Visit to a maker who sells automation equipment from a catalogue to colleges, test labs and small workshops. They want a motor-driven ball screw linear stage that a technician can bolt to a bench plate, to push, carry and position fixtures. They expect to sell 400 a year. It is a mid-priced product: cost matters, but not ahead of working loads.

**What it must do**
- Working stroke 350 mm at 100 mm/s. Other strokes will follow to order, without new tooling.
- At the centre of the tool face, as separate limits: 505 N of thrust either way, 1,205 N sideways, 1,400 N down. Normal payload 28 kg.
- Position within 0.2 mm.
- Lie flat on a plain bed and fasten from above. The bed won't be cut out or packed up.
- Stay within 850 x 150 x 80 mm and 10 kg, motor included, so that one person can place it.
- Offer a tool face at least 110 mm square. Fixtures change often and use M6 screws, with no drilling and no fixed pitch along the travel.
- Leave 25 mm for a finger (ISO 13854) between closing parts at both ends of the working stroke.
- Take grease from an ordinary gun, wherever it has stopped.

**Surroundings:** dry rooms, light dust, no coolant. The screw may run 20 K above room temperature.

**Fixed motor:** their 230 V, 400 W servo, 1.27 N m rated and 3.82 N m peak, 3,000 rpm, absolute encoder, no brake, 1.4 kg. It is 60 mm square and 87 long, with a connector hood 11 above the frame. Pilot Ø50 x 3, four Ø5.5 holes on Ø70, shaft Ø14 x 30.

**Their shop:** CNC mills and lathes, saws, grinding and an assembly bench. Outside they buy castings, extrusions, sheet metal, mouldings, heat treatment, plating and anodising, and catalogue motion parts.

## Design

## Choosing the lead from the motor

At 90% efficiency, 505 N through a 10 mm lead needs 505 x 10 / (2π x 0.9) = 893 N mm, or 0.89 N m of the motor's 1.27. The speed of 100 mm/s is 600 rpm. A 20 mm lead would need 1.79 N m, which the motor can't hold. A 5 mm lead would run easily, but the motor's 3.82 N m peak would then push with 4.3 kN if the carriage met an obstacle; with 10 mm it is 2.2 kN. So the lead is 10, and the drive is limited to 1.0 N m, which covers the thrust and some drag.

A rolled 16 mm screw of class C7 suits the accuracy and the price. Its root is about 13.2 mm, so over 555 mm it buckles at π² x 206,000 x 1,490 / 555² = 9.8 kN, far above the thrust.

## Guides that borrow stiffness from the bed

Two Ø16 shafts held only at their ends would sag under 1,400 N. With 700 N each at mid-span, 700 x 540³ / (192 x 206,000 x 3,217) gives 0.9 mm, even with built-in ends. Profiled rails carry more in less height, but want a straight machined seat, which a bench plate isn't. I take round shafts supported along their length, with four open ball bushings.

The shafts stand 85 apart, the bushings on each 66 apart, and the tool face 28 above the shafts:

- Down: 1,400 / 4 = 350 N a bushing.
- Sideways: 1,205 / 4 = 301 N across, with 1,205 x 28 / 85 / 2 = 198 N up or down, together 360 N.
- Thrust: 505 x 28 / (2 x 66) = 107 N.

The static rating is 1,170 N. An open bushing carries less toward its gap, so the downward limit isn't a lifting limit.

## Keeping a 60 mm motor off a flat bed

The motor reaches 30 below its axis. A stock SBR16 support holds the shaft only 25 above its foot. A 6 mm plate under the rails and blocks would cure that, but 133 x 578 x 6 mm of aluminium adds 1.2 kg and more machining, and the bed already does its work. A rail section of our own puts the axis at 31. The motor and its flange then clear the bed by 1 mm and the end blocks by 0.5, so only the rails touch.

The rail has a 40 x 5 foot and a web that tapers from 14 to 8. The side force bends the root by 301 x 26 = 7,830 N mm. Over one bushing's length, less a screw hole, that is about 7 MPa against a yield of 160. The side force also tips a shaft on its seat with 602 x 7.1 + 397 x 3.7 = 5.7 N m. One M5 screw, clamping with 5,500 N, resists 20.

## Motor in line, coupling closed in

Folded alongside, the motor would add 60 mm to a 133 mm width and break the 150 limit. In line, the length is 16 + 578 + 46 + 33 + 87 = 760, so it stays in line.

The space between motor-end block and motor is 79 mm: 20.5 to the end of the locknut, 2 clear, 40 of jaw coupling and 16.5 of bare motor shaft. I split it into a housing 46 long and a flange 33 long, so another motor face needs only another flange. The housing is 84 wide, which puts its screw heads outside the 60 square flange, where a straight key reaches them. Both hubs are clamped in the open and then plugged together, so no window is needed.

## One fixed screw end, one floating

Two 7001 angular contact bearings, back to back, take thrust both ways in the motor-end block. A retainer clamps their outer rings and also centres the coupling housing. Two spacer sleeves and a locknut clamp the inner rings. The other end runs in a KFL001 flange unit. A 20 K rise lengthens the screw by 578 x 11.5e-6 x 20 = 0.13 mm, and its journal can slide 2 mm either way.

## A carriage that takes any fixture

A grid of tapped holes would fix the pitch. Two T-slots for M6 square nuts, 69 apart, leave it free along the travel. A slot in each side takes a flag or sensor. The nut's flange and screw heads lie in a pocket, so the end faces can act as stops. A nipple in one side feeds the nut through a cross hole that passes between the bushing seats.

## What 400 a year justifies

The rails use 432 m of section a year, about 470 kg, and the carriages 52 m, about 550 kg. Both repay a die, in 6063-T6, and for the rails a new stroke only changes a saw stop and the drilling. Blocks, housing and flange are milled from 6061-T6 bar, since moulds or casting patterns would save little at 400. In the motor-end block and the housing, the bores that must line up are cut in one set-up. The shafts are cut from hardened stock and spot faced through the skin before tapping. Retainer and sleeves are turned steel.

Bought: screw set, bushings, bearings, seals, wipers, locknut, coupling, nipple, motor and fasteners.

## Wiring and stops

The motor stands still, so no cable has to flex. Power and encoder have separate sockets, and the motor-end block has a bare earth point. The drive sets the travel limits from the absolute encoder, 30 mm short of each block, so there are no switches. If the count is lost, the axis is homed gently against the motor-end block.

## Assembly and service

Shafts are screwed to rails from below. The carriage, with bushings, screw and nut, slides on. The motor-end block follows with its bearings, then the locknut, free-end block and flange unit. The screw hub, housing and flange come next, then the motor, and last the earth screw. On the bed the motor draws off along its axis. Changing a shaft means lifting the module.

## Check against the brief

- **Stroke:** met, 350 of 410 between stops. Other strokes need no new tools.
- **Speed:** met, at 600 rpm of the motor's 3,000.
- **Thrust:** to be tested. The 1.0 N m limit gives 565 N, which leaves 60 N for the drag of seals and bearings. If they take more, the limit must rise toward the motor's 1.27.
- **Down load:** met by calculation, 350 N a bushing against a static 1,170.
- **Side load:** to be tested. It puts 360 N on a bushing, and on one shaft this points partly toward the gap, where the rating is lower. That rating must be had from the bushing's maker; below 360 N, larger bushings are needed.
- **Payload:** met with its weight centred on the carriage; 28 kg is 275 N, a fifth of the downward limit.
- **Accuracy:** to be tested. C7 allows about 0.06 mm over the stroke, but a screw 20 K warm adds up to 0.12, which leaves 0.02 for play in the nut. The screw set must therefore be ordered with a preloaded nut, whose drag counts against the thrust.
- **Size:** met, 760 x 133 x 72 mm without the cable plugs. The power plug and its cable have 150 - 66.5 - 45 = 38.5 mm beside the socket, and must be chosen to fit.
- **Mass:** estimated at 8.7 kg, to be weighed.
- **Flat bed, fastened from above:** met by 0.5 mm at the blocks and 1 at the motor, with the carriage run aside to reach the screws. Tolerances and droop may take half of the motor's gap, and a bed that bulges by 0.5 mm would touch the blocks, so the flatness it needs has to be worked out.
- **Tool face:** met, 130 mm square. The tightening limit of M6 screws on the 2.5 mm slot lips is to be tested.
- **Finger gap:** met. The nut's nose and a spacer sleeve each stand 3.5 proud, so limits 25 mm from the blocks would leave only 21.5 at the screw. The drive's limits therefore stand 30 from each block, which leaves 30 - 3.5 = 26.5 at the screw, 1.5 of it for tolerances.
- **Greasing:** met for the nut, but missed for the bushings. They have no port, so the shafts are greased by hand. Before release, the carriage must feed them from nipples too, through bushings ordered with a port; the route past slots and set screws has to be worked out, and adds drilling. The model below still lacks these nipples and ports.
- **Dust:** to be tested. Bushings, nut and fixed bearing have lips or wipers, but shafts and screw are uncovered.
- **Motor:** met, pilot and Ø70 circle as given.
- **Cost:** not costed; bought parts, dies and machining are still to be priced.

Three points remain. There are no bumpers: a full-speed run into a block is estimated at 4.5 kN against 6.7 kN of clamp grip, to be tested. If a block slips, bumpers must be added, and longer rails to keep the finger gap. Without a brake, the stage must not stand upright. The flange stands 2 mm above the tool face, so a fixture may overhang the carriage by at most 66 mm toward the motor, which is the room left when the axis is homed against the block; the buyer has yet to be asked whether that suits the fixtures.

design.py (build123d, millimetres) builds the pieces and their assembly, and ends with product, the parts list, where each made piece names the folder of its shop programs. Its other words: bodies: what moves as one, the first standing still; joins: how the copies of a body hold; joints: a tree, each at 0 in the pose drawn; stops: copies that meet at the end of a range; couples: gears, screws, belts and cables; order: each copy with the way it comes from, and how far; show: about six seconds of the product at work; stands: false if it is held, hung or bolted down; mounted: what a wall, door or bench holds; carries: the load of its use; yearly: how many are made in a year; spec: the ratings, loads, sizes and flows of such a product; drives: what moves each axis; tools: tool points with their payload; unit: two parts of one bought reducer or screw. Part 1 of 2:

FILE: design.py
"""Ball screw linear module, 16 mm size: supported shafts, T-slotted carriage, inline 400 W servo.

Each piece is drawn with x across the module, y up and z along the travel, toward the motor."""

from math import cos, pi, radians, sin, tan

from build123d import *


# Axis
TRAVEL = 410  # from block to block
SPARE = 30  # the drive keeps it free at each end: three leads, and the gap for a finger of ISO 13854 beside nut and spacer sleeve, which stand 3.5 proud
STROKE = TRAVEL - 2 * SPARE  # the working stroke, by which the module is ordered
SPEED, THRUST, SIDE_FORCE, DOWN_FORCE = 100, 505, 1205, 1400
AXIS_HEIGHT = 31  # rails and blocks stand taller than the 25 of an SBR16 support, so that the motor and its flange clear a flat bed
SHAFT_D, SHAFT_OFFSET = 16, 42.5
LEAD_IN, SLIP, PILOT_PLAY = 0.5, 0.02, 0.04  # the chamfer of every seat; the play on a bought piece, and between two made ones

# Holes for metric screws
PITCH = {3: 0.5, 4: 0.7, 5: 0.8, 6: 1.0}
CLEARANCE = {4: 4.5, 5: 5.5}
COUNTERBORE = {4: 8, 5: 9.5}
HEAD = {3: 5.5, 4: 7, 5: 8.5, 6: 10}
HEX_KEY = {3: 2.5, 4: 3, 5: 4, 6: 5}
DRILL_POINT, CHIP_ROOM = 140, 3
DOG = {3: (2, 1), 4: (2.5, 2)}  # diameter and length of a set screw's dog point, ISO 4028
DOG_PLAY, DOG_GAP = 0.1, 0.3  # a dog is run in until it touches, then backed off half a turn, so that it locates and doesn't press

# Carriage: the top slots take M6 square nuts of DIN 562 (10 x 10 x 3.2), the side slots the M5 T-nuts of 20 series profiles
CARRIAGE_L, CARRIAGE_W, CARRIAGE_TOP, CARRIAGE_BOTTOM = 130, 130, 28, -10
TOP_SLOT_OFFSET, SIDE_SLOT_HEIGHT = 34.5, 13.5
TOP_SLOT = dict(mouth=6.6, lip=2.5, width=10.6, depth=6.5)
SIDE_SLOT = dict(mouth=6, lip=2, width=11, depth=6.5)
PROFILE_R = 0.5
KEEL_W, KEEL_BOTTOM = 40, -20  # carries the nut's two lower screws
SCREW_CHANNEL_D, RAIL_GAP = 27, 18
POCKET_DEPTH, POCKET_PLAY, POCKET_R = 16.5, 0.5, 5.5  # the screw heads stay behind the face that meets the block
NUT_SCREW_L, NUT_TAP = 20, 12

# Greasing: a cone nipple of DIN 71412 A in the far side slot feeds the nut through one cross hole
NIPPLE_AT, NIPPLE_WELL_D, NIPPLE_WELL_DEPTH = 55, 20, 8.5  # the well takes a gun's coupler of 15.5
NIPPLE_H, NIPPLE_THREAD_L, NIPPLE_HEAD_D, NIPPLE_HEX = 9.5, 5.5, 6.5, 7
NIPPLE_TAP, PASSAGE_L, PASSAGE_POINT = 7, 50, 118
PORT_D, PORT_ANGLE = 3, 60  # the nut is ordered with its port in its body, where the cross hole meets the seat

# Open ball bushing, ISO 10285 series 3, with a locating hole at mid-length
BUSH_D, BUSH_L, BUSH_GAP_ANGLE = 26, 36, 78
BUSH_SPAN = 66  # between the two bushings of a shaft, and between their set screws
BUSH_PLAY = 0.04
BUSH_GROOVE_SPAN, BUSH_GROOVE_W, BUSH_GROOVE_D = 24.9, 1.3, 24.9
BUSH_SEAT = (CARRIAGE_L - BUSH_SPAN + BUSH_L) / 2  # each bushing lies on its floor, centred on its set screw
SET_SCREW_ANGLE, SET_SCREW_L = 15, 10  # each points up at its shaft's axis, and its dog keeps the bushing from sliding and turning
BUSH_DOG_DEPTH = 1.5  # how far the dog stands in the locating hole
SHAFT_WIPER_T, SHAFT_WIPER_RECESS = 3, 1  # an open wiper ring closes the mouth of each seat

# Support rail, SBR16 footprint
RAIL_L = TRAVEL + CARRIAGE_L
FOOT_W, FOOT_T, FOOT_HOLE_SPAN = 40, 5, 30
WEB_ROOT_W, WEB_TOP_W, WEB_TOP, WEB_R = 14, 8, -7.1, 1.5
RAIL_PITCH, RAIL_HOLES = 150, 4
RAIL_STATIONS = [RAIL_L / 2 + (k - (RAIL_HOLES - 1) / 2) * RAIL_PITCH for k in range(RAIL_HOLES)]
SHAFT_SCREW_L, SHAFT_SCREW_SINK, SHAFT_TAP = 25, 6.5, 10
SHAFT_SPOT_D, SHAFT_SPOT_DEPTH = 6, 2.5  # goes through the 1.5 of hard skin, so that drill and tap cut the soft core only

# End blocks
BLOCK_W, BLOCK_TOP, BLOCK_SHOULDER = 133, 24, 15
BED_GAP = 0.5  # the blocks hang on the shafts, and only the rails touch the bed
CROWN_W, CROWN_CORNER = 102, 5
FREE_BLOCK_T, MOTOR_BLOCK_T = 18, 20
SLIT, CLAMP_OFFSET, CLAMP_SINK = 1.5, 59, 5
CLAMP_SCREW_L, CLAMP_TAP = 20, 12
NOSE_HOLE_D, UNIT_SCREW_L = 24, 16
COLLAR_HOLE_D = 21
EARTH_POINT, EARTH_SCREW_L, EARTH_TAP = (50, -16), 8, 9  # for the ring lug of the frame's earth wire
EARTH_SPOT_D, EARTH_SPOT_DEPTH = 11, 0.5  # a spot face that is masked in anodising and stays bare
WASHER_D, WASHER_BORE, WASHER_T, WASHER_TEETH = 8, 4.3, 0.5, 11  # DIN 6798 A
SHAFT_SETBACK = 1  # the shafts end inside the motor-end block, so that the housing seats on the block alone
SHAFT_L = FREE_BLOCK_T + RAIL_L + MOTOR_BLOCK_T - SHAFT_SETBACK

# Flange bearing unit, KFL001
UNIT_L, UNIT_H, UNIT_SPAN, UNIT_HOLE_D, UNIT_EAR_T = 63, 38, 48, 7, 5.5
UNIT_BOSS_D, UNIT_BOSS_T, UNIT_REACH, INSERT_D, INSERT_COLLAR_D = 36, 12, 16, 28, 17
INSERT_SCREW_AT, INSERT_SCREW_L = 14, 4
FLOAT, FLOAT_DOG_DEPTH = 2, 0.9  # the floating end: the greased journal slides in the ring, and turns it by one dog in a slot

# Ball screw 16 x 10 and its nut, whose body and flange follow DIN 69051
SCREW_D = 16
LEAD = 10
BALL_D, BALL_CIRCLE_D, ARCH_R, ARCH_SHIFT = 3.175, 16.6, 1.8, 0.1
NUT_D, NUT_L = 28, 57
NUT_BORE, BALLS_A_TURN = 16.8, 15
NUT_FLANGE_D, NUT_FLATS, NUT_FLANGE_T, NUT_CIRCLE_D = 48, 40, 10, 38
NUT_HOLES = [(NUT_CIRCLE_D / 2 * cos(radians(a)), NUT_CIRCLE_D / 2 * sin(radians(a))) for a in (0, 45, 135, 180, 225, 315)]
NOSE_D, NOSE_L, WIPER_D, WIPER_T = 20, 10, 18.4, 3
WIPERS = (-NOSE_L, NUT_L - WIPER_T)
RETURN_D, RETURN_T, RETURNS = 9, 3.5, [(20, 90), (31, 210), (42, 330)]  # place and angle of each ball return
JOURNAL_D = 12
THREAD_START = 2
SEAT_D, KEY_W, KEY_L, KEYSEAT_DEPTH = 10, 3, 10, 1.8  # DIN 6885

# Fixed bearing: a matched pair of 7001 back to back, between two 17x23x3 sealing rings
BEARING_D, BEARING_W = 28, 8
RETAINER_RECESS, RETAINER_GAP = 2, 0.5  # the retainer stands clear of the block, so that it always bears on the outer rings
BEARING_SEAT = 2 * BEARING_W - RETAINER_RECESS - RETAINER_GAP
INNER_RING_D, OUTER_SHOULDER_D, OUTER_RELIEF_D, RACE_D, RACE_BALL_D, RACE_BALLS = 17.1, 23.2, 24.2, 20, 4.76, 10
SEAL_D, SEAL_W, SEAL_SEAT = 23, 3, 3.5
SEAL_GRIP, LIP_SQUEEZE = 0.1, 0.6  # on the diameter, in the seat and on the sleeve
SPACER_D, SPACER_L, SPACER_EDGE = 17, 10, 0.3
RETAINER_D, RETAINER_T, RETAINER_CIRCLE_D, RETAINER_SCREW_L, RETAINER_TAP = 44, 7, 36, 16, 10.5
RETAINER_DOWEL, RETAINER_DOWEL_HOLE = (0, 18.5), 3.3  # a diameter of wall lies between dowel and bearing
LOCKNUT_D, LOCKNUT_FLATS, LOCKNUT_T, LOCKNUT_PITCH = 25, 22, 8, 1
PAD_D, PAD_T, PAD_EDGE, LOCK_SCREW_L = 3.2, 2.5, 0.3, 4

# Coupling housing and motor flange
HOUSING_W, HOUSING_H, HOUSING_L, HOUSING_CORNER = 84, 48, 46, 4.5
HOUSING_BORE, HOUSING_RECESS = 40, 13
HOUSING_SCREWS, FLANGE_SCREWS = (70, 26), (48, 30)  # spans across and up
LONG_SCREW_L, LONG_SCREW_SINK, LONG_SCREW_TAP = 45, 10, 11
DOWEL_D, DOWEL_L, DOWEL_OFFSET, DOWEL_TIGHT, DOWEL_FREE, DOWEL_DEPTH = 3, 12, 26, 2.98, 3.1, 7
FLANGE_W, FLANGE_L, FLANGE_CORNER = 60, 33, 4
FLANGE_BORE, SPIGOT_L = 35, 3  # the motor hub passes through with its screw

# Servo motor, 60 frame: pilot 50, four holes on 70, shaft 14 x 30
MOTOR_W, MOTOR_L, MOTOR_PLATE_T, PLATE_CORNER, MOTOR_CORNER, MOTOR_CHANNEL_D = 60, 87, 6, 2, 12, 9.5
CAP_L, CAP_FLAT, CAP_WAIST = 15, 32, 21
TIE_BOLT, TIE_SIZE, TIE_POCKET_D = (27, 16), 3, 7
HOOD_W, HOOD_H, HOOD_L, HOOD_CORNER = 20, 11, 13, 3
ENCODER_SOCKET = dict(bore=8, depth=7, pins=6, circle_d=3.6, pin_d=0.6)  # M8, 6 poles, 30 V; its plug is 10 across at most
POWER_SOCKET = dict(bore=15, depth=11, pins=4, circle_d=7, pin_d=1.5)  # M17, 3 poles and earth, 630 V 14 A, on the far side
POWER_AT, POWER_D, POWER_H, POWER_BASE_W, POWER_BASE_T = 55, 17, 15, 22, 3
CORE_D, CORE_FROM, CORE_TO, STUB_D, STUB_TO = 30, 14, 58, 10, 78  # the rotor's magnets and its encoder's stub
PILOT_D, PILOT_L, PILOT_DEPTH, MOTOR_CIRCLE_D = 50, 3, 3.5, 70
MOTOR_SHAFT_D, MOTOR_SHAFT_L, MOTOR_KEY_W, MOTOR_KEY_L = 14, 30, 5, 20
MOTOR_SCREW_L, MOTOR_TAP = 16, 12

# Plug-in jaw coupling, size 14, 30 x 40 over both hubs
HUB_D, HUB_L, JAW_L, JAW_BORE, JAW_ANGLE, JAWS = 30, 13.5, 11.5, 16, 45, (45, 225)
HUB_GAP, SPIDER_T, SPIDER_PRELOAD, NUB_D, NUB_CIRCLE_D = 13, 10, 0.3, 3.5, 24  # the preload is in degrees
HUB_SCREW_OFFSET, HUB_SCREW_SEAT, HUB_SCREW_L = 11, 4, 12
SCREW_KEYWAY_TO, MOTOR_KEYWAY_TO = 6.4, 9.3  # DIN 6885

# Places along the module, from the outer face of the free-end block
X_RAIL = FREE_BLOCK_T
X_CARRIAGE = X_RAIL + TRAVEL / 2
X_NUT = X_CARRIAGE + POCKET_DEPTH - NUT_FLANGE_T
X_MOTOR_BLOCK = X_RAIL + RAIL_L
X_HOUSING = X_MOTOR_BLOCK + MOTOR_BLOCK_T
X_BEARINGS = X_HOUSING - BEARING_SEAT
X_RETAINER = X_HOUSING + RETAINER_GAP
X_SHOULDER = X_BEARINGS - SPACER_L
X_LOCKNUT = X_BEARINGS + 2 * BEARING_W + SPACER_L
X_FLANGE = X_HOUSING + HOUSING_L
X_MOTOR = X_FLANGE + FLANGE_L
X_MOTOR_HUB = X_MOTOR - MOTOR_SHAFT_L + HUB_L
X_SCREW_HUB = X_MOTOR_HUB - 2 * HUB_L - HUB_GAP
X_LOCK_THREAD = X_LOCKNUT - 2 * LOCKNUT_PITCH

UP = (Align.CENTER, Align.CENTER, Align.MIN)
DOWN = (Align.CENTER, Align.CENTER, Align.MAX)


def grid(spans):
    return [(i * spans[0] / 2, j * spans[1] / 2) for i, j in ((1, 1), (-1, 1), (-1, -1), (1, -1))]


def square_on(circle_d):
    return grid((circle_d * cos(radians(45)),) * 2)


def both_sides(half):
    """A whole outline from its right half."""
    return half + [(-x, *rest) for x, *rest in reversed(half)]


def front(z=0):
    return Plane((0, 0, z), (1, 0, 0), (0, 0, -1))


def back(z):
    return Plane.XY.offset(z)


def facing(point, way):
    return Plane(point, (0, 0, 1), way)


def turned(*profile):
    """The solid of revolution of a profile of (diameter, z)."""
    with BuildPart() as solid:
        with BuildSketch(Plane.XZ):
            Polygon(*[(d / 2, z) for d, z in profile], align=None)
        revolve(axis=Axis.Z)
    return solid.part


def point_length(d, angle=DRILL_POINT):
    return d / 2 / tan(radians(angle / 2))


def tapped_hole(size, depth, drilled=None, point=DRILL_POINT):
    core, drilled = size - PITCH[size], drilled or depth + CHIP_ROOM
    return turned((0, 0), (size, 0), (size, -depth), (core, -depth), (core, -drilled), (0, -drilled - point_length(core, point)))


def seat(d, depth):
    """A flat-bottomed bore with its lead-in."""
    return turned((0, 0), (d + 2 * LEAD_IN, 0), (d, -LEAD_IN), (d, -depth), (0, -depth))


def through_seat(d, length):
    mouth = d + 2 * LEAD_IN
    return turned((0, 0), (mouth, 0), (d, -LEAD_IN), (d, LEAD_IN - length), (mouth, -length), (0, -length))


def dowel_hole(d):
    depth = DOWEL_DEPTH + 1
    return turned((0, 0), (d + 0.6, 0), (d, -0.3), (d, -depth), (0, -depth - point_length(d)))


def counterbored_hole(size, sink, depth):
    head, shank = COUNTERBORE[size], CLEARANCE[size]
    return turned((0, 0), (head, 0), (head, -sink), (shank, -sink), (shank, -depth), (0, -depth))


def octagon(w, h, corner):
    return both_sides([(w / 2 - corner, -h / 2), (w / 2, corner - h / 2), (w / 2, h / 2 - corner), (w / 2 - corner, h / 2)])


def rounded(outline):
    """The sketch of an outline of (x, y, corner radius)."""
    with BuildSketch() as sketch:
        Polygon(*[(x, y) for x, y, _ in outline], align=None)
        for radius in sorted({r for _, _, r in outline if r}):
            corners = [Vector(x, y) for x, y, r in outline if r == radius]
            fillet([v for v in sketch.vertices() if any((Vector(v) - c).length < 1e-6 for c in corners)], radius)
    return sketch.sketch


def sector(angle, spread, reach):
    """The corners of a wedge from the axis."""
    return [(0, 0)] + [(reach * cos(radians(a)), reach * sin(radians(a))) for a in (angle - spread / 2, angle, angle + spread / 2)]


def t_slot(mouth, lip, width, depth):
    """The corners of a T-slot, as (along the face, into the metal)."""
    return both_sides([(mouth / 2, 0), (mouth / 2, lip), (width / 2, lip), (width / 2, depth)])


RAIL_SECTION = both_sides([(FOOT_W / 2, -AXIS_HEIGHT, PROFILE_R), (FOOT_W / 2, FOOT_T - AXIS_HEIGHT, PROFILE_R),
                           (WEB_ROOT_W / 2, FOOT_T - AXIS_HEIGHT, WEB_R), (WEB_TOP_W / 2, WEB_TOP, 0)])
BLOCK_OUTLINE = both_sides([(BLOCK_W / 2, BED_GAP - AXIS_HEIGHT), (BLOCK_W / 2, BLOCK_SHOULDER), (CROWN_W / 2, BLOCK_SHOULDER),
                            (CROWN_W / 2, BLOCK_TOP - CROWN_CORNER), (CROWN_W / 2 - CROWN_CORNER, BLOCK_TOP)])
CARRIAGE_OUTLINE = both_sides([(x, y, PROFILE_R) for x, y in [
    (KEEL_W / 2, KEEL_BOTTOM), (KEEL_W / 2, CARRIAGE_BOTTOM), (CARRIAGE_W / 2, CARRIAGE_BOTTOM),
    *[(CARRIAGE_W / 2 - deep, SIDE_SLOT_HEIGHT - along) for along, deep in t_slot(**SIDE_SLOT)],
    (CARRIAGE_W / 2, CARRIAGE_TOP),
    *[(TOP_SLOT_OFFSET + along, CARRIAGE_TOP - deep) for along, deep in t_slot(**TOP_SLOT)]]])
SHAFTS = [(SHAFT_OFFSET, 0), (-SHAFT_OFFSET, 0)]
SET_SCREW_AXES = [facing((side * SHAFT_OFFSET, 0, (CARRIAGE_L + way * BUSH_SPAN) / 2), (side, -tan(radians(SET_SCREW_ANGLE)), 0))
                  for side in (1, -1) for way in (-1, 1)]
UNIT_HOLES = [(UNIT_SPAN / 2, 0), (-UNIT_SPAN / 2, 0)]
NIPPLE_SEAT = facing((CARRIAGE_W / 2 - NIPPLE_WELL_DEPTH, SIDE_SLOT_HEIGHT, NIPPLE_AT), (1, 0, 0))
INSERT_SCREW_AXIS = facing((0, 0, INSERT_SCREW_AT), (0, -1, 0))
LOCK_SCREW_AXIS = facing((0, 0, LOCKNUT_T / 2), (0, 1, 0))
HUB_SCREW_AXIS = facing((HUB_SCREW_OFFSET, 0, HUB_L / 2), (0, 1, 0))
KEYSEAT = facing((KEYSEAT_DEPTH - SEAT_D / 2, 0, X_SCREW_HUB + HUB_L / 2), (-1, 0, 0))
POCKET_D, POCKET_TOP = NUT_FLANGE_D + 2 * POCKET_PLAY, NUT_FLATS / 2 + POCKET_PLAY
NUT_SEAT = NUT_L - NUT_FLANGE_T + 1


# Made pieces

def make_support_rail():
    with BuildPart() as rail:
        extrude(rounded(RAIL_SECTION), RAIL_L, dir=(0, 0, 1))
        Cylinder(SHAFT_D / 2, RAIL_L, align=UP, mode=Mode.SUBTRACT)
        with Locations([facing((0, -AXIS_HEIGHT, z), (0, -1, 0)) for z in RAIL_STATIONS]):
            add(counterbored_hole(5, SHAFT_SCREW_SINK, AXIS_HEIGHT), mode=Mode.SUBTRACT)
            with GridLocations(0, FOOT_HOLE_SPAN, 1, 2):
                Hole(CLEARANCE[5] / 2, 2 * FOOT_T)
    return rail.part


def make_guide_shaft():
    with BuildPart() as shaft:
        Cylinder(SHAFT_D / 2, SHAFT_L, align=UP)
        chamfer(shaft.edges().filter_by(GeomType.CIRCLE), LEAD_IN)
        with Locations([facing((0, -SHAFT_D / 2, FREE_BLOCK_T + z), (0, -1, 0)) for z in RAIL_STATIONS]):
            add(tapped_hole(5, SHAFT_TAP), mode=Mode.SUBTRACT)
            Hole(SHAFT_SPOT_D / 2, SHAFT_SPOT_DEPTH)
    return shaft.part


def clamp_block(thickness):
    """What the two end blocks share: the outline, and a slit seat with its clamp screw for each shaft."""
    with BuildPart() as block:
        with BuildSketch():
            Polygon(*BLOCK_OUTLINE, align=None)
        extrude(amount=thickness)
        with Locations(back(thickness)), Locations(SHAFTS):
            add(through_seat(SHAFT_D, thickness), mode=Mode.SUBTRACT)
        with Locations([facing((side * CLAMP_OFFSET, BLOCK_SHOULDER, thickness / 2), (0, 1, 0)) for side in (1, -1)]):
            add(counterbored_hole(5, CLAMP_SINK, BLOCK_SHOULDER), mode=Mode.SUBTRACT)
            with Locations((0, 0, -BLOCK_SHOULDER)):
                add(tapped_hole(5, CLAMP_TAP), mode=Mode.SUBTRACT)
        with Locations([(side * CLAMP_OFFSET, 0) for side in (1, -1)]):
            Box(2 * (CLAMP_OFFSET - SHAFT_OFFSET), SLIT, thickness, align=UP, mode=Mode.SUBTRACT)
    return block.part


def make_free_end_block():
    with BuildPart() as block:
        add(clamp_block(FREE_BLOCK_T))
        with Locations(front()):
            add(through_seat(NOSE_HOLE_D, FREE_BLOCK_T), mode=Mode.SUBTRACT)
            with Locations(UNIT_HOLES):
                Hole(6 / 2)
    return block.part


def make_motor_end_block():
    with BuildPart() as block:
        add(clamp_block(MOTOR_BLOCK_T))
        with Locations(back(MOTOR_BLOCK_T)):
            add(through_seat(COLLAR_HOLE_D, MOTOR_BLOCK_T), mode=Mode.SUBTRACT)
            add(seat(BEARING_D, BEARING_SEAT), mode=Mode.SUBTRACT)
            with Locations((0, 0, -BEARING_SEAT)):
                add(seat(SEAL_D, SEAL_SEAT), mode=Mode.SUBTRACT)
            with Locations(square_on(RETAINER_CIRCLE_D)):
                add(tapped_hole(4, RETAINER_TAP), mode=Mode.SUBTRACT)
            with Locations(grid(HOUSING_SCREWS)):
                add(tapped_hole(5, LONG_SCREW_TAP), mode=Mode.SUBTRACT)
            with Locations((DOWEL_OFFSET, 0), RETAINER_DOWEL):
                add(dowel_hole(DOWEL_TIGHT), mode=Mode.SUBTRACT)
            with Locations(EARTH_POINT):
                Hole(EARTH_SPOT_D / 2, EARTH_SPOT_DEPTH)
                add(tapped_hole(4, EARTH_TAP), mode=Mode.SUBTRACT)
    return block.part


def carriage_section():
    """The extrusion that the carriage is sawn from."""
    with BuildSketch() as section:
        add(rounded(CARRIAGE_OUTLINE))
        Circle(SCREW_CHANNEL_D / 2, mode=Mode.SUBTRACT)
        with Locations(SHAFTS):
            Circle(RAIL_GAP / 2, mode=Mode.SUBTRACT)
            Rectangle(RAIL_GAP, BUSH_D, align=(Align.CENTER, Align.MAX), mode=Mode.SUBTRACT)
    return section.sketch


def make_carriage():
    with BuildPart() as carriage:
        extrude(carriage_section(), CARRIAGE_L, dir=(0, 0, 1))
        with Locations(front(), back(CARRIAGE_L)), Locations(SHAFTS):
            add(seat(BUSH_D, BUSH_SEAT), mode=Mode.SUBTRACT)
        with BuildSketch() as pocket:
            Circle(POCKET_D / 2)
            Rectangle(POCKET_D, POCKET_D, align=(Align.CENTER, Align.MAX))
            with Locations((0, POCKET_TOP)):
                Rectangle(POCKET_D, POCKET_D, align=(Align.CENTER, Align.MIN), mode=Mode.SUBTRACT)
            fillet(pocket.vertices().group_by(Axis.Y)[-1], POCKET_R)
        extrude(amount=POCKET_DEPTH, dir=(0, 0, 1), mode=Mode.SUBTRACT)
        with Locations(front(POCKET_DEPTH)):
            add(seat(NUT_D, NUT_SEAT), mode=Mode.SUBTRACT)
            with Locations(NUT_HOLES):
                add(tapped_hole(5, NUT_TAP), mode=Mode.SUBTRACT)
        with Locations(SET_SCREW_AXES):
            Cylinder(4 / 2, BUSH_D, align=UP, mode=Mode.SUBTRACT)
        with Locations(NIPPLE_SEAT):
            Cylinder(NIPPLE_WELL_D / 2, NIPPLE_WELL_DEPTH, align=UP, mode=Mode.SUBTRACT)
            add(tapped_hole(6, NIPPLE_TAP, PASSAGE_L, PASSAGE_POINT), mode=Mode.SUBTRACT)
    return carriage.part


def make_coupling_housing():
    with BuildPart() as housing:
        with BuildSketch():
            Polygon(*octagon(HOUSING_W, HOUSING_H, HOUSING_CORNER), align=None)
        extrude(amount=HOUSING_L)
        with Locations(front()):
            add(through_seat(HOUSING_BORE, HOUSING_L), mode=Mode.SUBTRACT)
            add(seat(RETAINER_D, HOUSING_RECESS), mode=Mode.SUBTRACT)
            with Locations(grid(FLANGE_SCREWS)):
                add(counterbored_hole(5, LONG_SCREW_SINK, HOUSING_L), mode=Mode.SUBTRACT)
            with Locations((DOWEL_OFFSET, 0)):
                add(dowel_hole(DOWEL_FREE), mode=Mode.SUBTRACT)
        with Locations(back(HOUSING_L)):
            with Locations(grid(HOUSING_SCREWS)):
                add(counterbored_hole(5, LONG_SCREW_SINK, HOUSING_L), mode=Mode.SUBTRACT)
            with Locations((DOWEL_OFFSET, 0)):
                add(dowel_hole(DOWEL_TIGHT), mode=Mode.SUBTRACT)
    return housing.part


def make_motor_flange():
    with BuildPart() as flange:
        with BuildSketch():
            Polygon(*octagon(FLANGE_W, FLANGE_W, FLANGE_CORNER), align=None)
        extrude(amount=FLANGE_L)
        Cylinder((HOUSING_BORE - PILOT_PLAY) / 2, SPIGOT_L, align=DOWN)
        chamfer(flange.edges().group_by(Axis.Z)[0], LEAD_IN)
        with Locations(back(FLANGE_L)):
            Hole(FLANGE_BORE / 2)
            add(seat(PILOT_D, PILOT_DEPTH), mode=Mode.SUBTRACT)
            with Locations(square_on(MOTOR_CIRCLE_D)):
                add(tapped_hole(5, MOTOR_TAP), mode=Mode.SUBTRACT)
        with Locations(front()):
            with Locations(grid(FLANGE_SCREWS)):
                add(tapped_hole(5, LONG_SCREW_TAP), mode=Mode.SUBTRACT)
            with Locations((DOWEL_OFFSET, 0)):
                add(dowel_hole(DOWEL_FREE), mode=Mode.SUBTRACT)
    return flange.part


def make_bearing_retainer():
    with BuildPart() as retainer:
        Cylinder((RETAINER_D - PILOT_PLAY) / 2, RETAINER_T, align=UP)
        chamfer(retainer.edges().filter_by(GeomType.CIRCLE), LEAD_IN)
        with Locations(front()):
            Hole(COLLAR_HOLE_D / 2)
            add(seat(BEARING_D + SLIP, RETAINER_RECESS), mode=Mode.SUBTRACT)
            with Locations((0, 0, -RETAINER_RECESS)):
                add(seat(SEAL_D, SEAL_SEAT), mode=Mode.SUBTRACT)
            with Locations(square_on(RETAINER_CIRCLE_D)):
                Hole(CLEARANCE[4] / 2)
        with Locations(RETAINER_DOWEL):
            Hole(RETAINER_DOWEL_HOLE / 2)
    return retainer.part


def make_spacer_sleeve():
    with BuildPart() as sleeve:
        Cylinder(SPACER_D / 2, SPACER_L, align=UP)
        Hole((JOURNAL_D + SLIP) / 2)
        chamfer(sleeve.edges().filter_by(GeomType.CIRCLE), SPACER_EDGE)
    return sleeve.part


# Bought pieces

def make_locknut():
    with BuildPart() as nut:
        Cylinder(LOCKNUT_D / 2, LOCKNUT_T, align=UP)
        Hole(JOURNAL_D / 2)
        chamfer(nut.edges().filter_by(GeomType.CIRCLE).sort_by(SortBy.RADIUS)[-2:], LEAD_IN)
        Box(LOCKNUT_FLATS, LOCKNUT_D, LOCKNUT_T, align=UP, mode=Mode.INTERSECT)
        with Locations(LOCK_SCREW_AXIS):
            Cylinder(4 / 2, LOCKNUT_D, align=UP, mode=Mode.SUBTRACT)
    return nut.part


def make_lock_pad():
    with BuildPart() as pad:
        Cylinder(PAD_D / 2, PAD_T, align=UP)
        chamfer(pad.edges().group_by(Axis.Z)[-1], PAD_EDGE)
    return pad.part


def clamp_hub(bore, key_w, keyway_to):
    """A jaw hub with its keyway toward -x, and its slit and clamp screw toward +x."""
    with BuildPart() as hub:
        Cylinder(HUB_D / 2, HUB_L + JAW_L, align=UP)
        chamfer(hub.edges().filter_by(GeomType.CIRCLE), LEAD_IN)
        with Locations(back(HUB_L)):
            add(through_seat(bore, HUB_L), mode=Mode.SUBTRACT)
        with BuildSketch(back(HUB_L)):
            Circle(HUB_D)
            for angle in JAWS:
                Polygon(*sector(angle, JAW_ANGLE, HUB_D * 0.8), align=None, mode=Mode.SUBTRACT)
            Circle(JAW_BORE / 2)
        extrude(amount=JAW_L, mode=Mode.SUBTRACT)
        Box(keyway_to, key_w + SLIP, HUB_L, align=(Align.MAX, Align.CENTER, Align.MIN), mode=Mode.SUBTRACT)
        Box(HUB_D, SLIT, HUB_L, align=(Align.MIN, Align.CENTER, Align.MIN), mode=Mode.SUBTRACT)
        with Locations(HUB_SCREW_AXIS.offset(HUB_D / 2)):
            add(counterbored_hole(4, HUB_D / 2 - HUB_SCREW_SEAT, HUB_D / 2), mode=Mode.SUBTRACT)
            Hole(4 / 2, HUB_D)
    return hub.part


def make_screw_hub():
    return clamp_hub(SEAT_D, KEY_W, SCREW_KEYWAY_TO)


def make_motor_hub():
    return clamp_hub(MOTOR_SHAFT_D, MOTOR_KEY_W, MOTOR_KEYWAY_TO)


def ball_groove():
    """One right-handed turn of the Gothic arch groove, from +x."""
    with BuildPart() as groove:
        with BuildLine() as path:
            Helix(LEAD, LEAD, BALL_CIRCLE_D / 2)
        with BuildSketch(Plane.XZ):
            with Locations((BALL_CIRCLE_D / 2 + ARCH_SHIFT, ARCH_SHIFT)):
                Circle(ARCH_R)
            with Locations((BALL_CIRCLE_D / 2 + ARCH_SHIFT, -ARCH_SHIFT)):
                Circle(ARCH_R, mode=Mode.INTERSECT)
        sweep(path=path.line, is_frenet=True)
    return groove.part


def make_ball_screw():
    end, c = X_SCREW_HUB + HUB_L, LEAD_IN
    with BuildPart() as screw:
        add(turned((0, -UNIT_REACH), (JOURNAL_D - 2 * c, -UNIT_REACH), (JOURNAL_D, c - UNIT_REACH), (JOURNAL_D, THREAD_START),
                   (SCREW_D, THREAD_START), (SCREW_D, X_SHOULDER), (JOURNAL_D, X_SHOULDER),
                   (JOURNAL_D, X_SCREW_HUB - 0.3), (JOURNAL_D - 0.6, X_SCREW_HUB), (SEAT_D, X_SCREW_HUB),
                   (SEAT_D, end - c), (SEAT_D - 2 * c, end), (0, end)))
        with Locations([(0, 0, X_NUT % LEAD + k * LEAD) for k in range(-1, int(X_SHOULDER / LEAD) + 1)]):
            add(ball_groove(), mode=Mode.SUBTRACT)
        with BuildSketch(KEYSEAT):
            SlotOverall(KEY_L, KEY_W)
        extrude(amount=KEY_W, mode=Mode.SUBTRACT)
        with BuildSketch(facing((0, FLOAT_DOG_DEPTH + DOG_GAP - JOURNAL_D / 2, -INSERT_SCREW_AT), (0, -1, 0))):
            SlotCenterToCenter(2 * FLOAT, DOG[3][0] + DOG_PLAY)
        extrude(amount=JOURNAL_D / 2, mode=Mode.SUBTRACT)
    return screw.part


def return_places():
    return [Rot(0, 0, angle) * facing((NUT_D / 2, 0, z), (1, 0, 0)).location for z, angle in RETURNS]


def make_ball_nut():
    c = LEAD_IN
    with BuildPart() as nut:
        add(turned((WIPER_D, -NOSE_L), (NOSE_D, -NOSE_L), (NOSE_D, 0), (NUT_FLANGE_D - 2 * c, 0), (NUT_FLANGE_D, c),
                   (NUT_FLANGE_D, NUT_FLANGE_T), (NUT_D - SLIP, NUT_FLANGE_T), (NUT_D - SLIP, NUT_L - c), (NUT_D - 2 * c, NUT_L),
                   (WIPER_D, NUT_L), (WIPER_D, NUT_L - WIPER_T), (NUT_BORE, NUT_L - WIPER_T),
                   (NUT_BORE, WIPER_T - NOSE_L), (WIPER_D, WIPER_T - NOSE_L)))
        Box(NUT_FLANGE_D, NUT_FLATS, 3 * NUT_L, mode=Mode.INTERSECT)
        with Locations(NUT_HOLES):
            Hole(CLEARANCE[5] / 2, NUT_FLANGE_T)
        with Locations(Rot(0, 0, PORT_ANGLE) * facing((0, 0, X_CARRIAGE + NIPPLE_AT - X_NUT), (1, 0, 0)).location):
            Cylinder(PORT_D / 2, NUT_D, align=UP, mode=Mode.SUBTRACT)
        with Locations([(0, 0, z) for z in WIPERS]):
            add(make_nut_wiper(), mode=Mode.SUBTRACT)
        with Locations(return_places()):
            Hole(RETURN_D / 2, RETURN_T)
        turns = [(z - LEAD / 2) / LEAD + k / BALLS_A_TURN for z, _ in RETURNS for k in range(1, BALLS_A_TURN - 1)]
        with Locations([Rot(0, 0, 360 * t) * Pos(BALL_CIRCLE_D / 2, 0, LEAD * t) * Rot(0, 90, 0) for t in turns]):
            Sphere(BALL_D / 2)  # three circuits of balls
    return nut.part


def make_ball_return():
    with BuildPart() as insert:
        Cylinder(RETURN_D / 2, RETURN_T, align=DOWN)
        with Locations((0, 0, -NUT_D / 2)):
            Cylinder(NUT_D / 2 - 0.2, NUT_D, rotation=(0, 90, 0), mode=Mode.INTERSECT)
    return insert.part


def make_nut_wiper():
    """Its bead snaps into a groove of the nut."""
    bore, bead = SCREW_D + 0.1, WIPER_D + 0.7
    return turned((bore, 0), (WIPER_D, 0), (WIPER_D, 1), (bead, 1), (bead, WIPER_T - 1), (WIPER_D, WIPER_T - 1), (WIPER_D, WIPER_T), (bore, WIPER_T))


def make_grease_nipple():
    neck, head, h = 4.8, NIPPLE_HEAD_D, NIPPLE_H
    with BuildPart() as nipple:
        add(turned((0, -NIPPLE_THREAD_L), (6 - PITCH[6], -NIPPLE_THREAD_L), (6, LEAD_IN - NIPPLE_THREAD_L), (6, 0), (neck, 0),
                   (neck, h - 4.3), (head, h - 2.8), (head, h - 2.2), (4, h), (0, h)))
        with BuildSketch():
            RegularPolygon(NIPPLE_HEX / 2, 6, major_radius=False)
        extrude(amount=3)
        Hole(1)
    return nipple.part


def rail_gap():
    """The wedge that an open bushing or wiper leaves free for the rail."""
    with BuildPart() as wedge:
        with BuildSketch():
            Polygon(*sector(-90, BUSH_GAP_ANGLE, BUSH_D), align=None)
        extrude(amount=BUSH_L, both=True)
    return wedge.part


def make_ball_bushing():
    """Its locating hole is toward +x; it is turned end for end for the other shaft."""
    bore, half, groove = SHAFT_D + BUSH_PLAY, BUSH_L / 2, BUSH_GROOVE_SPAN / 2
    end = [(BUSH_D, groove - BUSH_GROOVE_W), (BUSH_GROOVE_D, groove - BUSH_GROOVE_W), (BUSH_GROOVE_D, groove), (BUSH_D, groove),
           (BUSH_D, half - LEAD_IN), (BUSH_D - 2 * LEAD_IN, half), (bore + 3, half), (bore + 3, half - 1), (bore + 1, half - 1), (bore, half - 1.5)]
    with BuildPart() as bushing:
        add(turned(*end, *[(d, -z) for d, z in reversed(end)]))
        add(rail_gap(), mode=Mode.SUBTRACT)
        with Locations(facing((0, 0, 0), SET_SCREW_AXES[0].z_dir).offset(BUSH_D / 2)):
            Hole((DOG[4][0] + DOG_PLAY) / 2, BUSH_DOG_DEPTH + DOG_GAP)
    return bushing.part


def make_shaft_wiper():
    """As it is sold, before seat and shaft squeeze it; the lip points to +z."""
    case, lip, t = BUSH_D + SEAL_GRIP, SHAFT_D - LIP_SQUEEZE, SHAFT_WIPER_T
    with BuildPart() as wiper:
        add(turned((SHAFT_D + 2, 0), (case - 0.6, 0), (case, 0.3), (case, t), (lip + 3.5, t), (lip + 3.5, t - 1), (lip + 1, t), (lip, t - 0.5)))
        add(rail_gap(), mode=Mode.SUBTRACT)
    return wiper.part


def make_bearing_inner_ring():
    with BuildPart() as ring:
        add(turned((JOURNAL_D, 0), (INNER_RING_D, 0), (INNER_RING_D, BEARING_W), (JOURNAL_D, BEARING_W)))
        with Locations((0, 0, BEARING_W / 2)):
            Torus(RACE_D / 2, RACE_BALL_D / 2 + 0.07, mode=Mode.SUBTRACT)
    return ring.part


def make_bearing_outer_ring():
    """With its balls; the high shoulder is at z = BEARING_W."""
    cage, bore = BEARING_W - 1, INNER_RING_D + 0.1
    with BuildPart() as ring:
        add(turned((OUTER_RELIEF_D, 0), (BEARING_D - 0.6, 0), (BEARING_D, 0.3), (BEARING_D, BEARING_W - 0.3), (BEARING_D - 0.6, BEARING_W),
                   (OUTER_SHOULDER_D, BEARING_W), (OUTER_SHOULDER_D, cage), (bore, cage), (bore, cage - 0.5), (OUTER_SHOULDER_D, cage - 0.5),
                   (OUTER_SHOULDER_D, cage - 1.4), (OUTER_RELIEF_D, cage - 2.4)))
        with Locations((0, 0, BEARING_W / 2)), PolarLocations(RACE_D / 2, RACE_BALLS):
            Sphere(RACE_BALL_D / 2, rotation=(0, 90, 0))
    return ring.part


def make_sealing_ring():
    """As it is sold, before seat and sleeve squeeze it; the lip points to +z."""
    case, lip = SEAL_D + SEAL_GRIP, SPACER_D - LIP_SQUEEZE
    return turned((SPACER_D + 0.8, 0), (case - 0.6, 0), (case, 0.3), (case, SEAL_W), (SEAL_D - 2, SEAL_W), (SEAL_D - 2, 1),
                  (lip + 3, 1), (lip + 2, SEAL_W - 0.3), (lip, SEAL_W - 0.8))


def make_flange_bearing_housing():
    """With the insert's outer ring and shields."""
    ear = (UNIT_L - UNIT_SPAN) / 2
    with BuildPart() as housing:
        with BuildSketch():
            Circle(UNIT_H / 2)
            with Locations(UNIT_HOLES):
                Circle(ear)
            make_hull()
        extrude(amount=UNIT_EAR_T)
        Cylinder(UNIT_BOSS_D / 2, UNIT_BOSS_T, align=UP)
        fillet(housing.edges().group_by(Axis.Z)[-1], 1)
        with Locations(UNIT_HOLES):
            Hole(UNIT_HOLE_D / 2)
        add(turned((0, 0), (INSERT_D, 0), (INSERT_D, 2), (INSERT_COLLAR_D + 0.1, 2), (INSERT_COLLAR_D + 0.1, 4), (INSERT_COLLAR_D + 4.1, 4),
                   (INSERT_COLLAR_D + 4.1, 8), (INSERT_COLLAR_D + 0.1, 8), (INSERT_COLLAR_D + 0.1, 9.5), (INSERT_D - 4, 9.5), (INSERT_D - 4, 10),
                   (INSERT_D + 1, 10), (INSERT_D + 1, UNIT_BOSS_T), (0, UNIT_BOSS_T)), mode=Mode.SUBTRACT)
    return housing.part


def make_flange_bearing_ring():
    """It isn't locked to the journal."""
    bore, collar = JOURNAL_D + SLIP, INSERT_COLLAR_D
    with BuildPart() as ring:
        add(turned((bore, 2), (collar, 2), (collar, 4.05), (collar + 4, 4.05), (collar + 4, 7.95), (collar, 7.95),
                   (collar, UNIT_REACH - 0.3), (collar - 0.6, UNIT_REACH), (bore, UNIT_REACH)))
        with Locations(INSERT_SCREW_AXIS):
            Cylinder(3 / 2, collar, align=UP, mode=Mode.SUBTRACT)
    return ring.part


def make_spider():
    nub = (HUB_GAP - SPIDER_T) / 2
    with BuildPart() as spider:
        with BuildSketch(back(nub)):
            for angle in range(0, 360, 90):
                Polygon(*sector(angle, JAW_ANGLE + SPIDER_PRELOAD, HUB_D), align=None)
            Circle(HUB_D / 2, mode=Mode.INTERSECT)
            Circle(JAW_BORE / 2 - 0.2)
            Circle(SEAT_D / 2, mode=Mode.SUBTRACT)
        extrude(amount=SPIDER_T)
        with PolarLocations(NUB_CIRCLE_D / 2, 4):
            Cylinder(NUB_D / 2, HUB_GAP, align=UP)
    return spider.part


def make_parallel_key():
    with BuildPart() as key:
        with BuildSketch():
            SlotOverall(KEY_L, KEY_W)
        extrude(amount=KEY_W)
    return key.part


def rotor_profile(gap):
    """Shaft, magnet core and encoder stub; with a gap, the room that they turn in."""
    d, core, stub, c = MOTOR_SHAFT_D + gap, CORE_D + 10 * gap, STUB_D + gap, LEAD_IN
    return [(0, -MOTOR_SHAFT_L), (d - 2 * c, -MOTOR_SHAFT_L), (d, c - MOTOR_SHAFT_L), (d, CORE_FROM - gap), (core, CORE_FROM - gap),
            (core, CORE_TO + gap), (stub, CORE_TO + gap), (stub, STUB_TO + gap), (0, STUB_TO + gap)]


def socket_room(bore, depth, pins, circle_d, pin_d):
    """The room that a plug goes into, round the pins and the rib that keys it."""
    with BuildPart() as room:
        Cylinder(bore / 2, depth, align=DOWN)
        with Locations((0, 0, -depth)):
            with PolarLocations(circle_d / 2, pins, start_angle=180 / pins - 90):
                Cylinder(pin_d / 2, depth - 2, align=UP, mode=Mode.SUBTRACT)
            with Locations((0, -bore / 2)):
                Box(1, 1.4, depth - 1, align=UP, mode=Mode.SUBTRACT)
    return room.part


def make_servo_motor():
    body_l, top = MOTOR_L - CAP_L, MOTOR_W / 2
    with BuildPart() as motor:
        for corner, length in ((PLATE_CORNER, MOTOR_PLATE_T), (MOTOR_CORNER, body_l)):
            with BuildSketch():
                Polygon(*octagon(MOTOR_W, MOTOR_W, corner), align=None)
            extrude(amount=length)
        arm = [(CAP_FLAT / 2, -top, 1), (CAP_WAIST, -CAP_WAIST, 5), (top, -CAP_FLAT / 2, 1)]
        extrude(back(body_l) * rounded(both_sides(arm + [(x, -y, r) for x, y, r in reversed(arm)])), CAP_L, dir=(0, 0, 1))
        with PolarLocations(0, 4), Locations(TIE_BOLT):
            Box(TIE_POCKET_D, HEAD[TIE_SIZE], TIE_SIZE, align=UP, mode=Mode.SUBTRACT)
            with Locations((0, 0, body_l)):
                Cylinder(TIE_POCKET_D / 2, TIE_SIZE + 1, align=UP, mode=Mode.SUBTRACT)
                add(make_cap_screw(TIE_SIZE, CAP_L))
        add(turned((0, 0), (PILOT_D - SLIP, 0), (PILOT_D - SLIP, LEAD_IN - PILOT_L), (PILOT_D - 2 * LEAD_IN, -PILOT_L), (0, -PILOT_L)))
        with Locations(square_on(MOTOR_CIRCLE_D)):
            Hole(CLEARANCE[5] / 2)
            with Locations((0, 0, MOTOR_PLATE_T)):
                Cylinder(MOTOR_CHANNEL_D / 2, MOTOR_L, align=UP, mode=Mode.SUBTRACT)
        with BuildSketch(back(MOTOR_L - HOOD_L)):
            with Locations((0, top)):
                Polygon(*octagon(HOOD_W, 2 * HOOD_H, HOOD_CORNER), align=None)
        extrude(amount=HOOD_L)
        with Locations((0, top + HOOD_H, MOTOR_L)):
            Box(HOOD_W, 2 * HOOD_CORNER, 2 * HOOD_CORNER, rotation=(45, 0, 0), mode=Mode.SUBTRACT)
        with Locations(front(MOTOR_L - HOOD_L)), Locations((0, -top - HOOD_H / 2)):
            add(socket_room(**ENCODER_SOCKET), mode=Mode.SUBTRACT)
        with Locations(facing((top, 0, POWER_AT), (1, 0, 0))):
            Box(POWER_BASE_W, POWER_BASE_W, POWER_BASE_T, align=UP)
            Cylinder(POWER_D / 2, POWER_H, align=UP)
            with Locations((0, 0, POWER_H)):
                add(socket_room(**POWER_SOCKET), mode=Mode.SUBTRACT)
        add(turned(*rotor_profile(0.1)), mode=Mode.SUBTRACT)
    return motor.part


def make_servo_rotor():
    with BuildPart() as rotor:
        add(turned(*rotor_profile(0)))
        with BuildSketch(facing((MOTOR_SHAFT_D / 2 - 3, 0, 2 + MOTOR_KEY_L / 2 - MOTOR_SHAFT_L), (1, 0, 0))):
            SlotOverall(MOTOR_KEY_L, MOTOR_KEY_W)
        extrude(amount=MOTOR_KEY_W)
    return rotor.part


def make_cap_screw(size, length):
    tip, edge = 0.12 * size, 0.1 * size
    with BuildPart() as screw:
        add(turned((0, -length), (size - 2 * tip, -length), (size, tip - length), (size, 0), (HEAD[size], 0),
                   (HEAD[size], size - edge), (HEAD[size] - 2 * edge, size), (0, size)))
        with BuildSketch(back(size)):
            RegularPolygon(HEX_KEY[size] / 2, 6, major_radius=False)
        extrude(amount=-0.55 * size, mode=Mode.SUBTRACT)
    return screw.part


def make_set_screw(size, length, dog=False):
    tip, (d, long) = 0.12 * size, DOG[size]
    point = [(d, -length), (d, long - length), (size, long + tip - length)] if dog else [(size - 2 * tip, -length), (size, tip - length)]
    with BuildPart() as screw:
        add(turned((0, -length), *point, (size, 0), (0, 0)))
        with BuildSketch():
            RegularPolygon(size / 4, 6, major_radius=False)
        extrude(amount=-0.39 * length, mode=Mode.SUBTRACT)
    return screw.part


def make_dowel():
    c = 0.1 * DOWEL_D
    return turned((0, 0), (DOWEL_D - 2 * c, 0), (DOWEL_D, c), (DOWEL_D, DOWEL_L - c), (DOWEL_D - 2 * c, DOWEL_L), (0, DOWEL_L))


def make_earth_washer():
    """With its teeth pressed flat."""
    with BuildPart() as washer:
        with BuildSketch():
            Circle(WASHER_D / 2)
            Circle(WASHER_BORE / 2, mode=Mode.SUBTRACT)
            with PolarLocations(WASHER_D / 2, WASHER_TEETH):
                Rectangle(2, WASHER_T, mode=Mode.SUBTRACT)
        extrude(amount=WASHER_T)
    return washer.part


def at(x, across=0, up=0):
    """The place of a piece at x along the module, measured across and up from the screw's axis."""
    return Pos(x, across, AXIS_HEIGHT + up) * Plane.YZ.location

REVERSED, UPWARD, DOWNWARD = Rot(0, 180, 0), Rot(-90, 0, 0), Rot(90, 0, 0)
X_BUSHINGS = [X_CARRIAGE + (CARRIAGE_L + way * BUSH_SPAN) / 2 for way in (-1, 1)]
WIPER_INSET = SHAFT_WIPER_RECESS + SHAFT_WIPER_T
WIPER_ENDS = [(WIPER_INSET, REVERSED), (CARRIAGE_L - WIPER_INSET, Rot())]
X_CLAMPS = [FREE_BLOCK_T / 2, X_MOTOR_BLOCK + MOTOR_BLOCK_T / 2]

if __name__ == "__main__":
    rail, shaft, bushing, spacer = make_support_rail(), make_guide_shaft(), make_ball_bushing(), make_spacer_sleeve()
    inner, outer, seal, dowel = make_bearing_inner_ring(), make_bearing_outer_ring(), make_sealing_ring(), make_dowel()
    wiper, shaft_wiper, ball_return, set_screw = make_nut_wiper(), make_shaft_wiper(), make_ball_return(), make_set_screw(4, SET_SCREW_L, dog=True)
    shaft_screw, clamp_screw, nut_screw = make_cap_screw(5, SHAFT_SCREW_L), make_cap_screw(5, CLAMP_SCREW_L), make_cap_screw(5, NUT_SCREW_L)
    long_screw, motor_screw, unit_screw = make_cap_screw(5, LONG_SCREW_L), make_cap_screw(5, MOTOR_SCREW_L), make_cap_screw(6, UNIT_SCREW_L)
    retainer_screw, hub_screw = make_cap_screw(4, RETAINER_SCREW_L), make_cap_screw(4, HUB_SCREW_L)
    insert_screw = make_set_screw(3, INSERT_SCREW_L, dog=True)
    assembly = Compound(children=[
        *[at(X_RAIL, *place) * rail for place in SHAFTS],  # Support rail
        *[at(0, *place) * shaft for place in SHAFTS],  # Guide shaft
        *[at(X_RAIL + z, y, SHAFT_SCREW_SINK - AXIS_HEIGHT) * DOWNWARD * shaft_screw for y, _ in SHAFTS for z in RAIL_STATIONS],  # Shaft screw
        at(0) * make_free_end_block(),  # Free-end block-1
        at(X_MOTOR_BLOCK) * make_motor_end_block(),  # Motor-end block-1
        *[at(x, side * CLAMP_OFFSET, BLOCK_SHOULDER - CLAMP_SINK) * UPWARD * clamp_screw for x in X_CLAMPS for side in (1, -1)],  # Clamp screw
        at(X_CARRIAGE) * make_carriage(),  # Carriage-1
        *[at(x, *place) * way * bushing for x in X_BUSHINGS for place, way in zip(SHAFTS, (Rot(), REVERSED))],  # Ball bushing
        *[at(X_CARRIAGE) * axis.offset(BUSH_D / 2 - BUSH_DOG_DEPTH + SET_SCREW_L).location * set_screw for axis in SET_SCREW_AXES],  # Bushing set screw
        *[at(X_CARRIAGE + z, *place) * way * shaft_wiper for z, way in WIPER_ENDS for place in SHAFTS],  # Shaft wiper
        at(0) * make_ball_screw(),  # Ball screw-1
        at(X_NUT) * make_ball_nut(),  # Ball nut-1
        *[at(X_NUT) * place * ball_return for place in return_places()],  # Ball return
        *[at(X_NUT + z) * wiper for z in WIPERS],  # Nut wiper
        *[at(X_NUT, *place) * REVERSED * nut_screw for place in NUT_HOLES],  # Nut screw
        at(X_CARRIAGE) * NIPPLE_SEAT.location * make_grease_nipple(),  # Grease nipple-1
        at(0) * REVERSED * make_flange_bearing_housing(),  # Flange bearing housing-1
        at(0) * REVERSED * make_flange_bearing_ring(),  # Flange bearing ring-1
        *[at(-UNIT_EAR_T, *place) * REVERSED * unit_screw for place in UNIT_HOLES],  # Flange bearing screw
        at(0) * REVERSED * INSERT_SCREW_AXIS.offset(JOURNAL_D / 2 - FLOAT_DOG_DEPTH + INSERT_SCREW_L).location * insert_screw,  # Insert set screw-1
        *[at(X_BEARINGS + k * BEARING_W) * inner for k in (0, 1)],  # Bearing inner ring
        at(X_BEARINGS) * outer,  # Bearing outer ring-1
        at(X_BEARINGS + 2 * BEARING_W) * REVERSED * outer,  # Bearing outer ring-2
        at(X_BEARINGS - SEAL_SEAT) * seal,  # Sealing ring-1
        at(X_BEARINGS + 2 * BEARING_W + SEAL_SEAT) * REVERSED * seal,  # Sealing ring-2
        *[at(x) * spacer for x in (X_SHOULDER, X_LOCKNUT - SPACER_L)],  # Spacer sleeve
        at(X_RETAINER) * make_bearing_retainer(),  # Bearing retainer-1
        *[at(X_RETAINER + RETAINER_T, *place) * retainer_screw for place in square_on(RETAINER_CIRCLE_D)],  # Retainer screw
        at(X_LOCKNUT) * make_locknut(),  # Locknut-1
        at(X_LOCKNUT + LOCKNUT_T / 2, 0, JOURNAL_D / 2) * UPWARD * make_lock_pad(),  # Lock pad-1
        at(X_LOCKNUT + LOCKNUT_T / 2, 0, JOURNAL_D / 2 + PAD_T + LOCK_SCREW_L) * UPWARD * make_set_screw(4, LOCK_SCREW_L),  # Locknut set screw-1
        at(0) * KEYSEAT.location * make_parallel_key(),  # Parallel key-1
        at(X_SCREW_HUB) * make_screw_hub(),  # Screw hub-1
        at(X_SCREW_HUB + HUB_L) * make_spider(),  # Spider-1
        at(X_MOTOR_HUB) * REVERSED * make_motor_hub(),  # Motor hub-1
        *[hub * HUB_SCREW_AXIS.offset(HUB_SCREW_SEAT).location * hub_screw for hub in (at(X_SCREW_HUB), at(X_MOTOR_HUB) * REVERSED)],  # Hub screw
        at(X_HOUSING) * make_coupling_housing(),  # Coupling housing-1
        at(X_FLANGE) * make_motor_flange(),  # Motor flange-1
        *[at(x - DOWEL_DEPTH, DOWEL_OFFSET) * dowel for x in (X_HOUSING, X_FLANGE)],  # Dowel
        at(X_HOUSING - DOWEL_DEPTH, *RETAINER_DOWEL) * dowel,  # Dowel-3
        *[at(X_FLANGE - LONG_SCREW_SINK, *place) * long_screw for place in grid(HOUSING_SCREWS)],  # Housing screw
        *[at(X_HOUSING + LONG_SCREW_SINK, *place) * REVERSED * long_screw for place in grid(FLANGE_SCREWS)],  # Flange screw
        at(X_MOTOR) * make_servo_motor(),  # Servo motor-1
        at(X_MOTOR) * make_servo_rotor(),  # Servo rotor-1
        *[at(X_MOTOR + MOTOR_PLATE_T, *place) * motor_screw for place in square_on(MOTOR_CIRCLE_D)],  # Motor screw
        at(X_HOUSING - EARTH_SPOT_DEPTH, *EARTH_POINT) * make_earth_washer(),  # Earth washer-1
        at(X_HOUSING - EARTH_SPOT_DEPTH + WASHER_T, *EARTH_POINT) * make_cap_screw(4, EARTH_SCREW_L),  # Earth screw-1
    ])


def copies(name, last, first=1):
    return [f"{name}-{k}" for k in range(first, last + 1)]


def put(names, way, travel):
    return {"put": [names] if isinstance(names, str) else names, "from": way, "travel": travel}


def thread(male, d, pitch, start, end):
    return {"male": male, "d": d, "pitch": pitch, "from": start, "to": end}


def thread_along(axis, d, start, end):
    return thread(False, d, PITCH[d], list(axis.offset(start).origin), list(axis.offset(end).origin))


def dog_screw(size, length):
    return {"bought": f"set screw with dog point ISO 4028 M{size}x{length}", "material": "steel", "finish": "blackened steel",
            "threads": [thread(True, size, PITCH[size], [0, 0, 0], [0, 0, DOG[size][1] - length])]}


def coupling_hub(bore, grams):
    return {"bought": f"jaw coupling clamp hub size 14, D{HUB_D}, bore {bore} H7 with DIN 6885 keyway", "material": "aluminium", "finish": "aluminium",
            "grams": grams, "threads": [thread_along(HUB_SCREW_AXIS, 4, -SLIT / 2, HUB_SCREW_SEAT - HUB_SCREW_L - 2)]}


FREE_END, MOTOR_END, ABOVE, BELOW, FAR, NEAR = [-1, 0, 0], [1, 0, 0], [0, 0, 1], [0, 0, -1], [0, 1, 0], [0, -1, 0]
RATED_TORQUE, PEAK_TORQUE, EFFICIENCY = 1270, 3820, 0.9  # N mm at the motor; the screw's efficiency
RATED_PUSH, PEAK_PUSH = (int(torque * 2 * pi * EFFICIENCY / LEAD) for torque in (RATED_TORQUE, PEAK_TORQUE))
BLACK = "#3a3a3c anodised aluminium"
BALL_SCREW = "ball screw set 16x10 C7, rolled, with DIN 69051 flanged nut and machined ends"
SERVO = "AC servo motor 60 frame, 230 V 400 W, 1.27 N m, 3000 rpm, IP65, absolute encoder of 17 bits a turn and 16 bits multi-turn, battery backed"
ANGULAR = "angular contact ball bearing 7001 12x28x8, matched for light preload"
FLANGE_UNIT = "flange bearing unit KFL001"
LOCKNUT = f"precision locknut M{JOURNAL_D}x{LOCKNUT_PITCH}, {LOCKNUT_D} x {LOCKNUT_T}, with brass locking pad"

# Electrics. The drive and the stop circuit stand in the user's cabinet; the motor doesn't travel, so the wiring ends at its two sockets.
#   Supply: 200 to 230 V AC through a 10 A breaker to a 400 W servo drive, which gives 2.6 A rated and 7.8 A peak and trips on overload.
#   Motor: U, V, W and earth by a screened 4 x 0.75 mm2 cable to the M17 power socket, whose pins stand 3.4 apart and 3.2 from its wall.
#   Earth: through that plug to the motor's case, and by a wire of its own to the earth screw, on the bare spot face of the motor-end block.
#   Encoder: a screened cable of its own to the M8 socket, with three pairs: 5 V at 0.2 A and 0 V, data + and -, battery + and -.
#   Battery: a 3.6 V lithium cell at the drive's end of that cable keeps the count of turns, also if the carriage is pushed with the power off.
#   Travel limits: set in the drive from that count, SPARE short of each block. If the battery fails, the drive locks out until it is homed.
#   Homing: at 5 mm/s and 0.25 N m against the motor-end block.
#   Torque limit: 1.0 N m each way, which is the 505 N of thrust and the drag of seals and bearings; the speed limit is 600 rpm.
#   Stop button: opens the drive's safe-torque-off input through a safety relay. No brake, as the module lies flat.
product = {
    "name": "Ball screw linear module, 16 mm size",
    "yearly": 400,
    "pieces": {
        "Support rail": {"folder": "support_rail", "material": "aluminium 6063-T6", "finish": "aluminium"},
        "Guide shaft": {"folder": "guide_shaft", "material": "hardened shaft steel", "finish": "steel"},
        "Free-end block": {"folder": "free_end_block", "material": "aluminium 6061-T6", "finish": BLACK},
        "Motor-end block": {"folder": "motor_end_block", "material": "aluminium 6061-T6", "finish": BLACK},
        "Carriage": {"folder": "carriage", "material": "aluminium 6063-T6", "finish": BLACK},
        "Coupling housing": {"folder": "coupling_housing", "material": "aluminium 6061-T6", "finish": BLACK},
        "Motor flange": {"folder": "motor_flange", "material": "aluminium 6061-T6", "finish": BLACK},
        "Bearing retainer": {"folder": "bearing_retainer", "material": "free-cutting steel 11SMnPb30", "finish": "blackened steel"},
        "Spacer sleeve": {"folder": "spacer_sleeve", "material": "steel C45", "finish": "blackened steel"},
        "Locknut": {"bought": LOCKNUT, "material": "steel", "finish": "blackened steel", "grams": 21,
                    "threads": [thread(False, JOURNAL_D, LOCKNUT_PITCH, [0, 0, 0], [0, 0, LOCKNUT_T]),
                                thread_along(LOCK_SCREW_AXIS, 4, LOCKNUT_D / 2, JOURNAL_D / 2)]},
        "Lock pad": {"bought": LOCKNUT, "material": "brass", "finish": "brass", "grams": 0.2},
        "Screw hub": coupling_hub(SEAT_D, 24),
        "Motor hub": coupling_hub(MOTOR_SHAFT_D, 21),
        "Ball screw": {"bought": BALL_SCREW, "material": "steel", "finish": "steel", "grams": 865,
                       "threads": [thread(True, JOURNAL_D, LOCKNUT_PITCH, [0, 0, X_LOCK_THREAD], [0, 0, X_SCREW_HUB])]},
        "Ball nut": {"bought": BALL_SCREW, "material": "steel", "finish": "steel", "grams": 250},
        "Ball return": {"bought": BALL_SCREW, "material": "acetal (POM)", "finish": "#d8502a plastic", "grams": 0.3},
        "Nut wiper": {"bought": BALL_SCREW, "material": "acetal (POM)", "finish": "black plastic", "grams": 0.3},
        "Grease nipple": {"bought": "cone grease nipple DIN 71412 A M6x1", "material": "steel", "finish": "zinc steel", "grams": 3,
                          "threads": [thread(True, 6, PITCH[6], [0, 0, 0], [0, 0, -NIPPLE_THREAD_L])]},
        "Ball bushing": {"bought": "open linear ball bushing ISO 10285 series 3, 16x26x36, sealed, with locating hole",
                         "material": "steel", "finish": "steel", "grams": 50},
        "Bearing inner ring": {"bought": ANGULAR, "material": "steel", "finish": "steel", "grams": 6},
        "Bearing outer ring": {"bought": ANGULAR, "material": "steel", "finish": "steel", "grams": 15},
        "Shaft wiper": {"bought": "open front wiper for linear bushings 16x26x3, NBR lip in a steel case", "material": "rubber NBR", "finish": "zinc steel", "grams": 2},
        "Sealing ring": {"bought": "shaft sealing ring VB 17x23x3, NBR lip in a steel case", "material": "rubber NBR", "finish": "zinc steel", "grams": 1.3},
        "Flange bearing housing": {"bought": FLANGE_UNIT, "material": "zinc", "finish": "zinc steel", "grams": 62},
        "Flange bearing ring": {"bought": FLANGE_UNIT, "material": "steel", "finish": "steel", "grams": 14,
                                "threads": [thread_along(INSERT_SCREW_AXIS, 3, INSERT_COLLAR_D / 2, JOURNAL_D / 2)]},
        "Spider": {"bought": "jaw coupling spider size 14, polyurethane 98 Shore A", "material": "TPU", "finish": "#b4c832 plastic", "grams": 5},
        "Parallel key": {"bought": f"parallel key DIN 6885 A {KEY_W}x{KEY_W}x{KEY_L}", "material": "steel", "finish": "steel", "grams": 0.8},
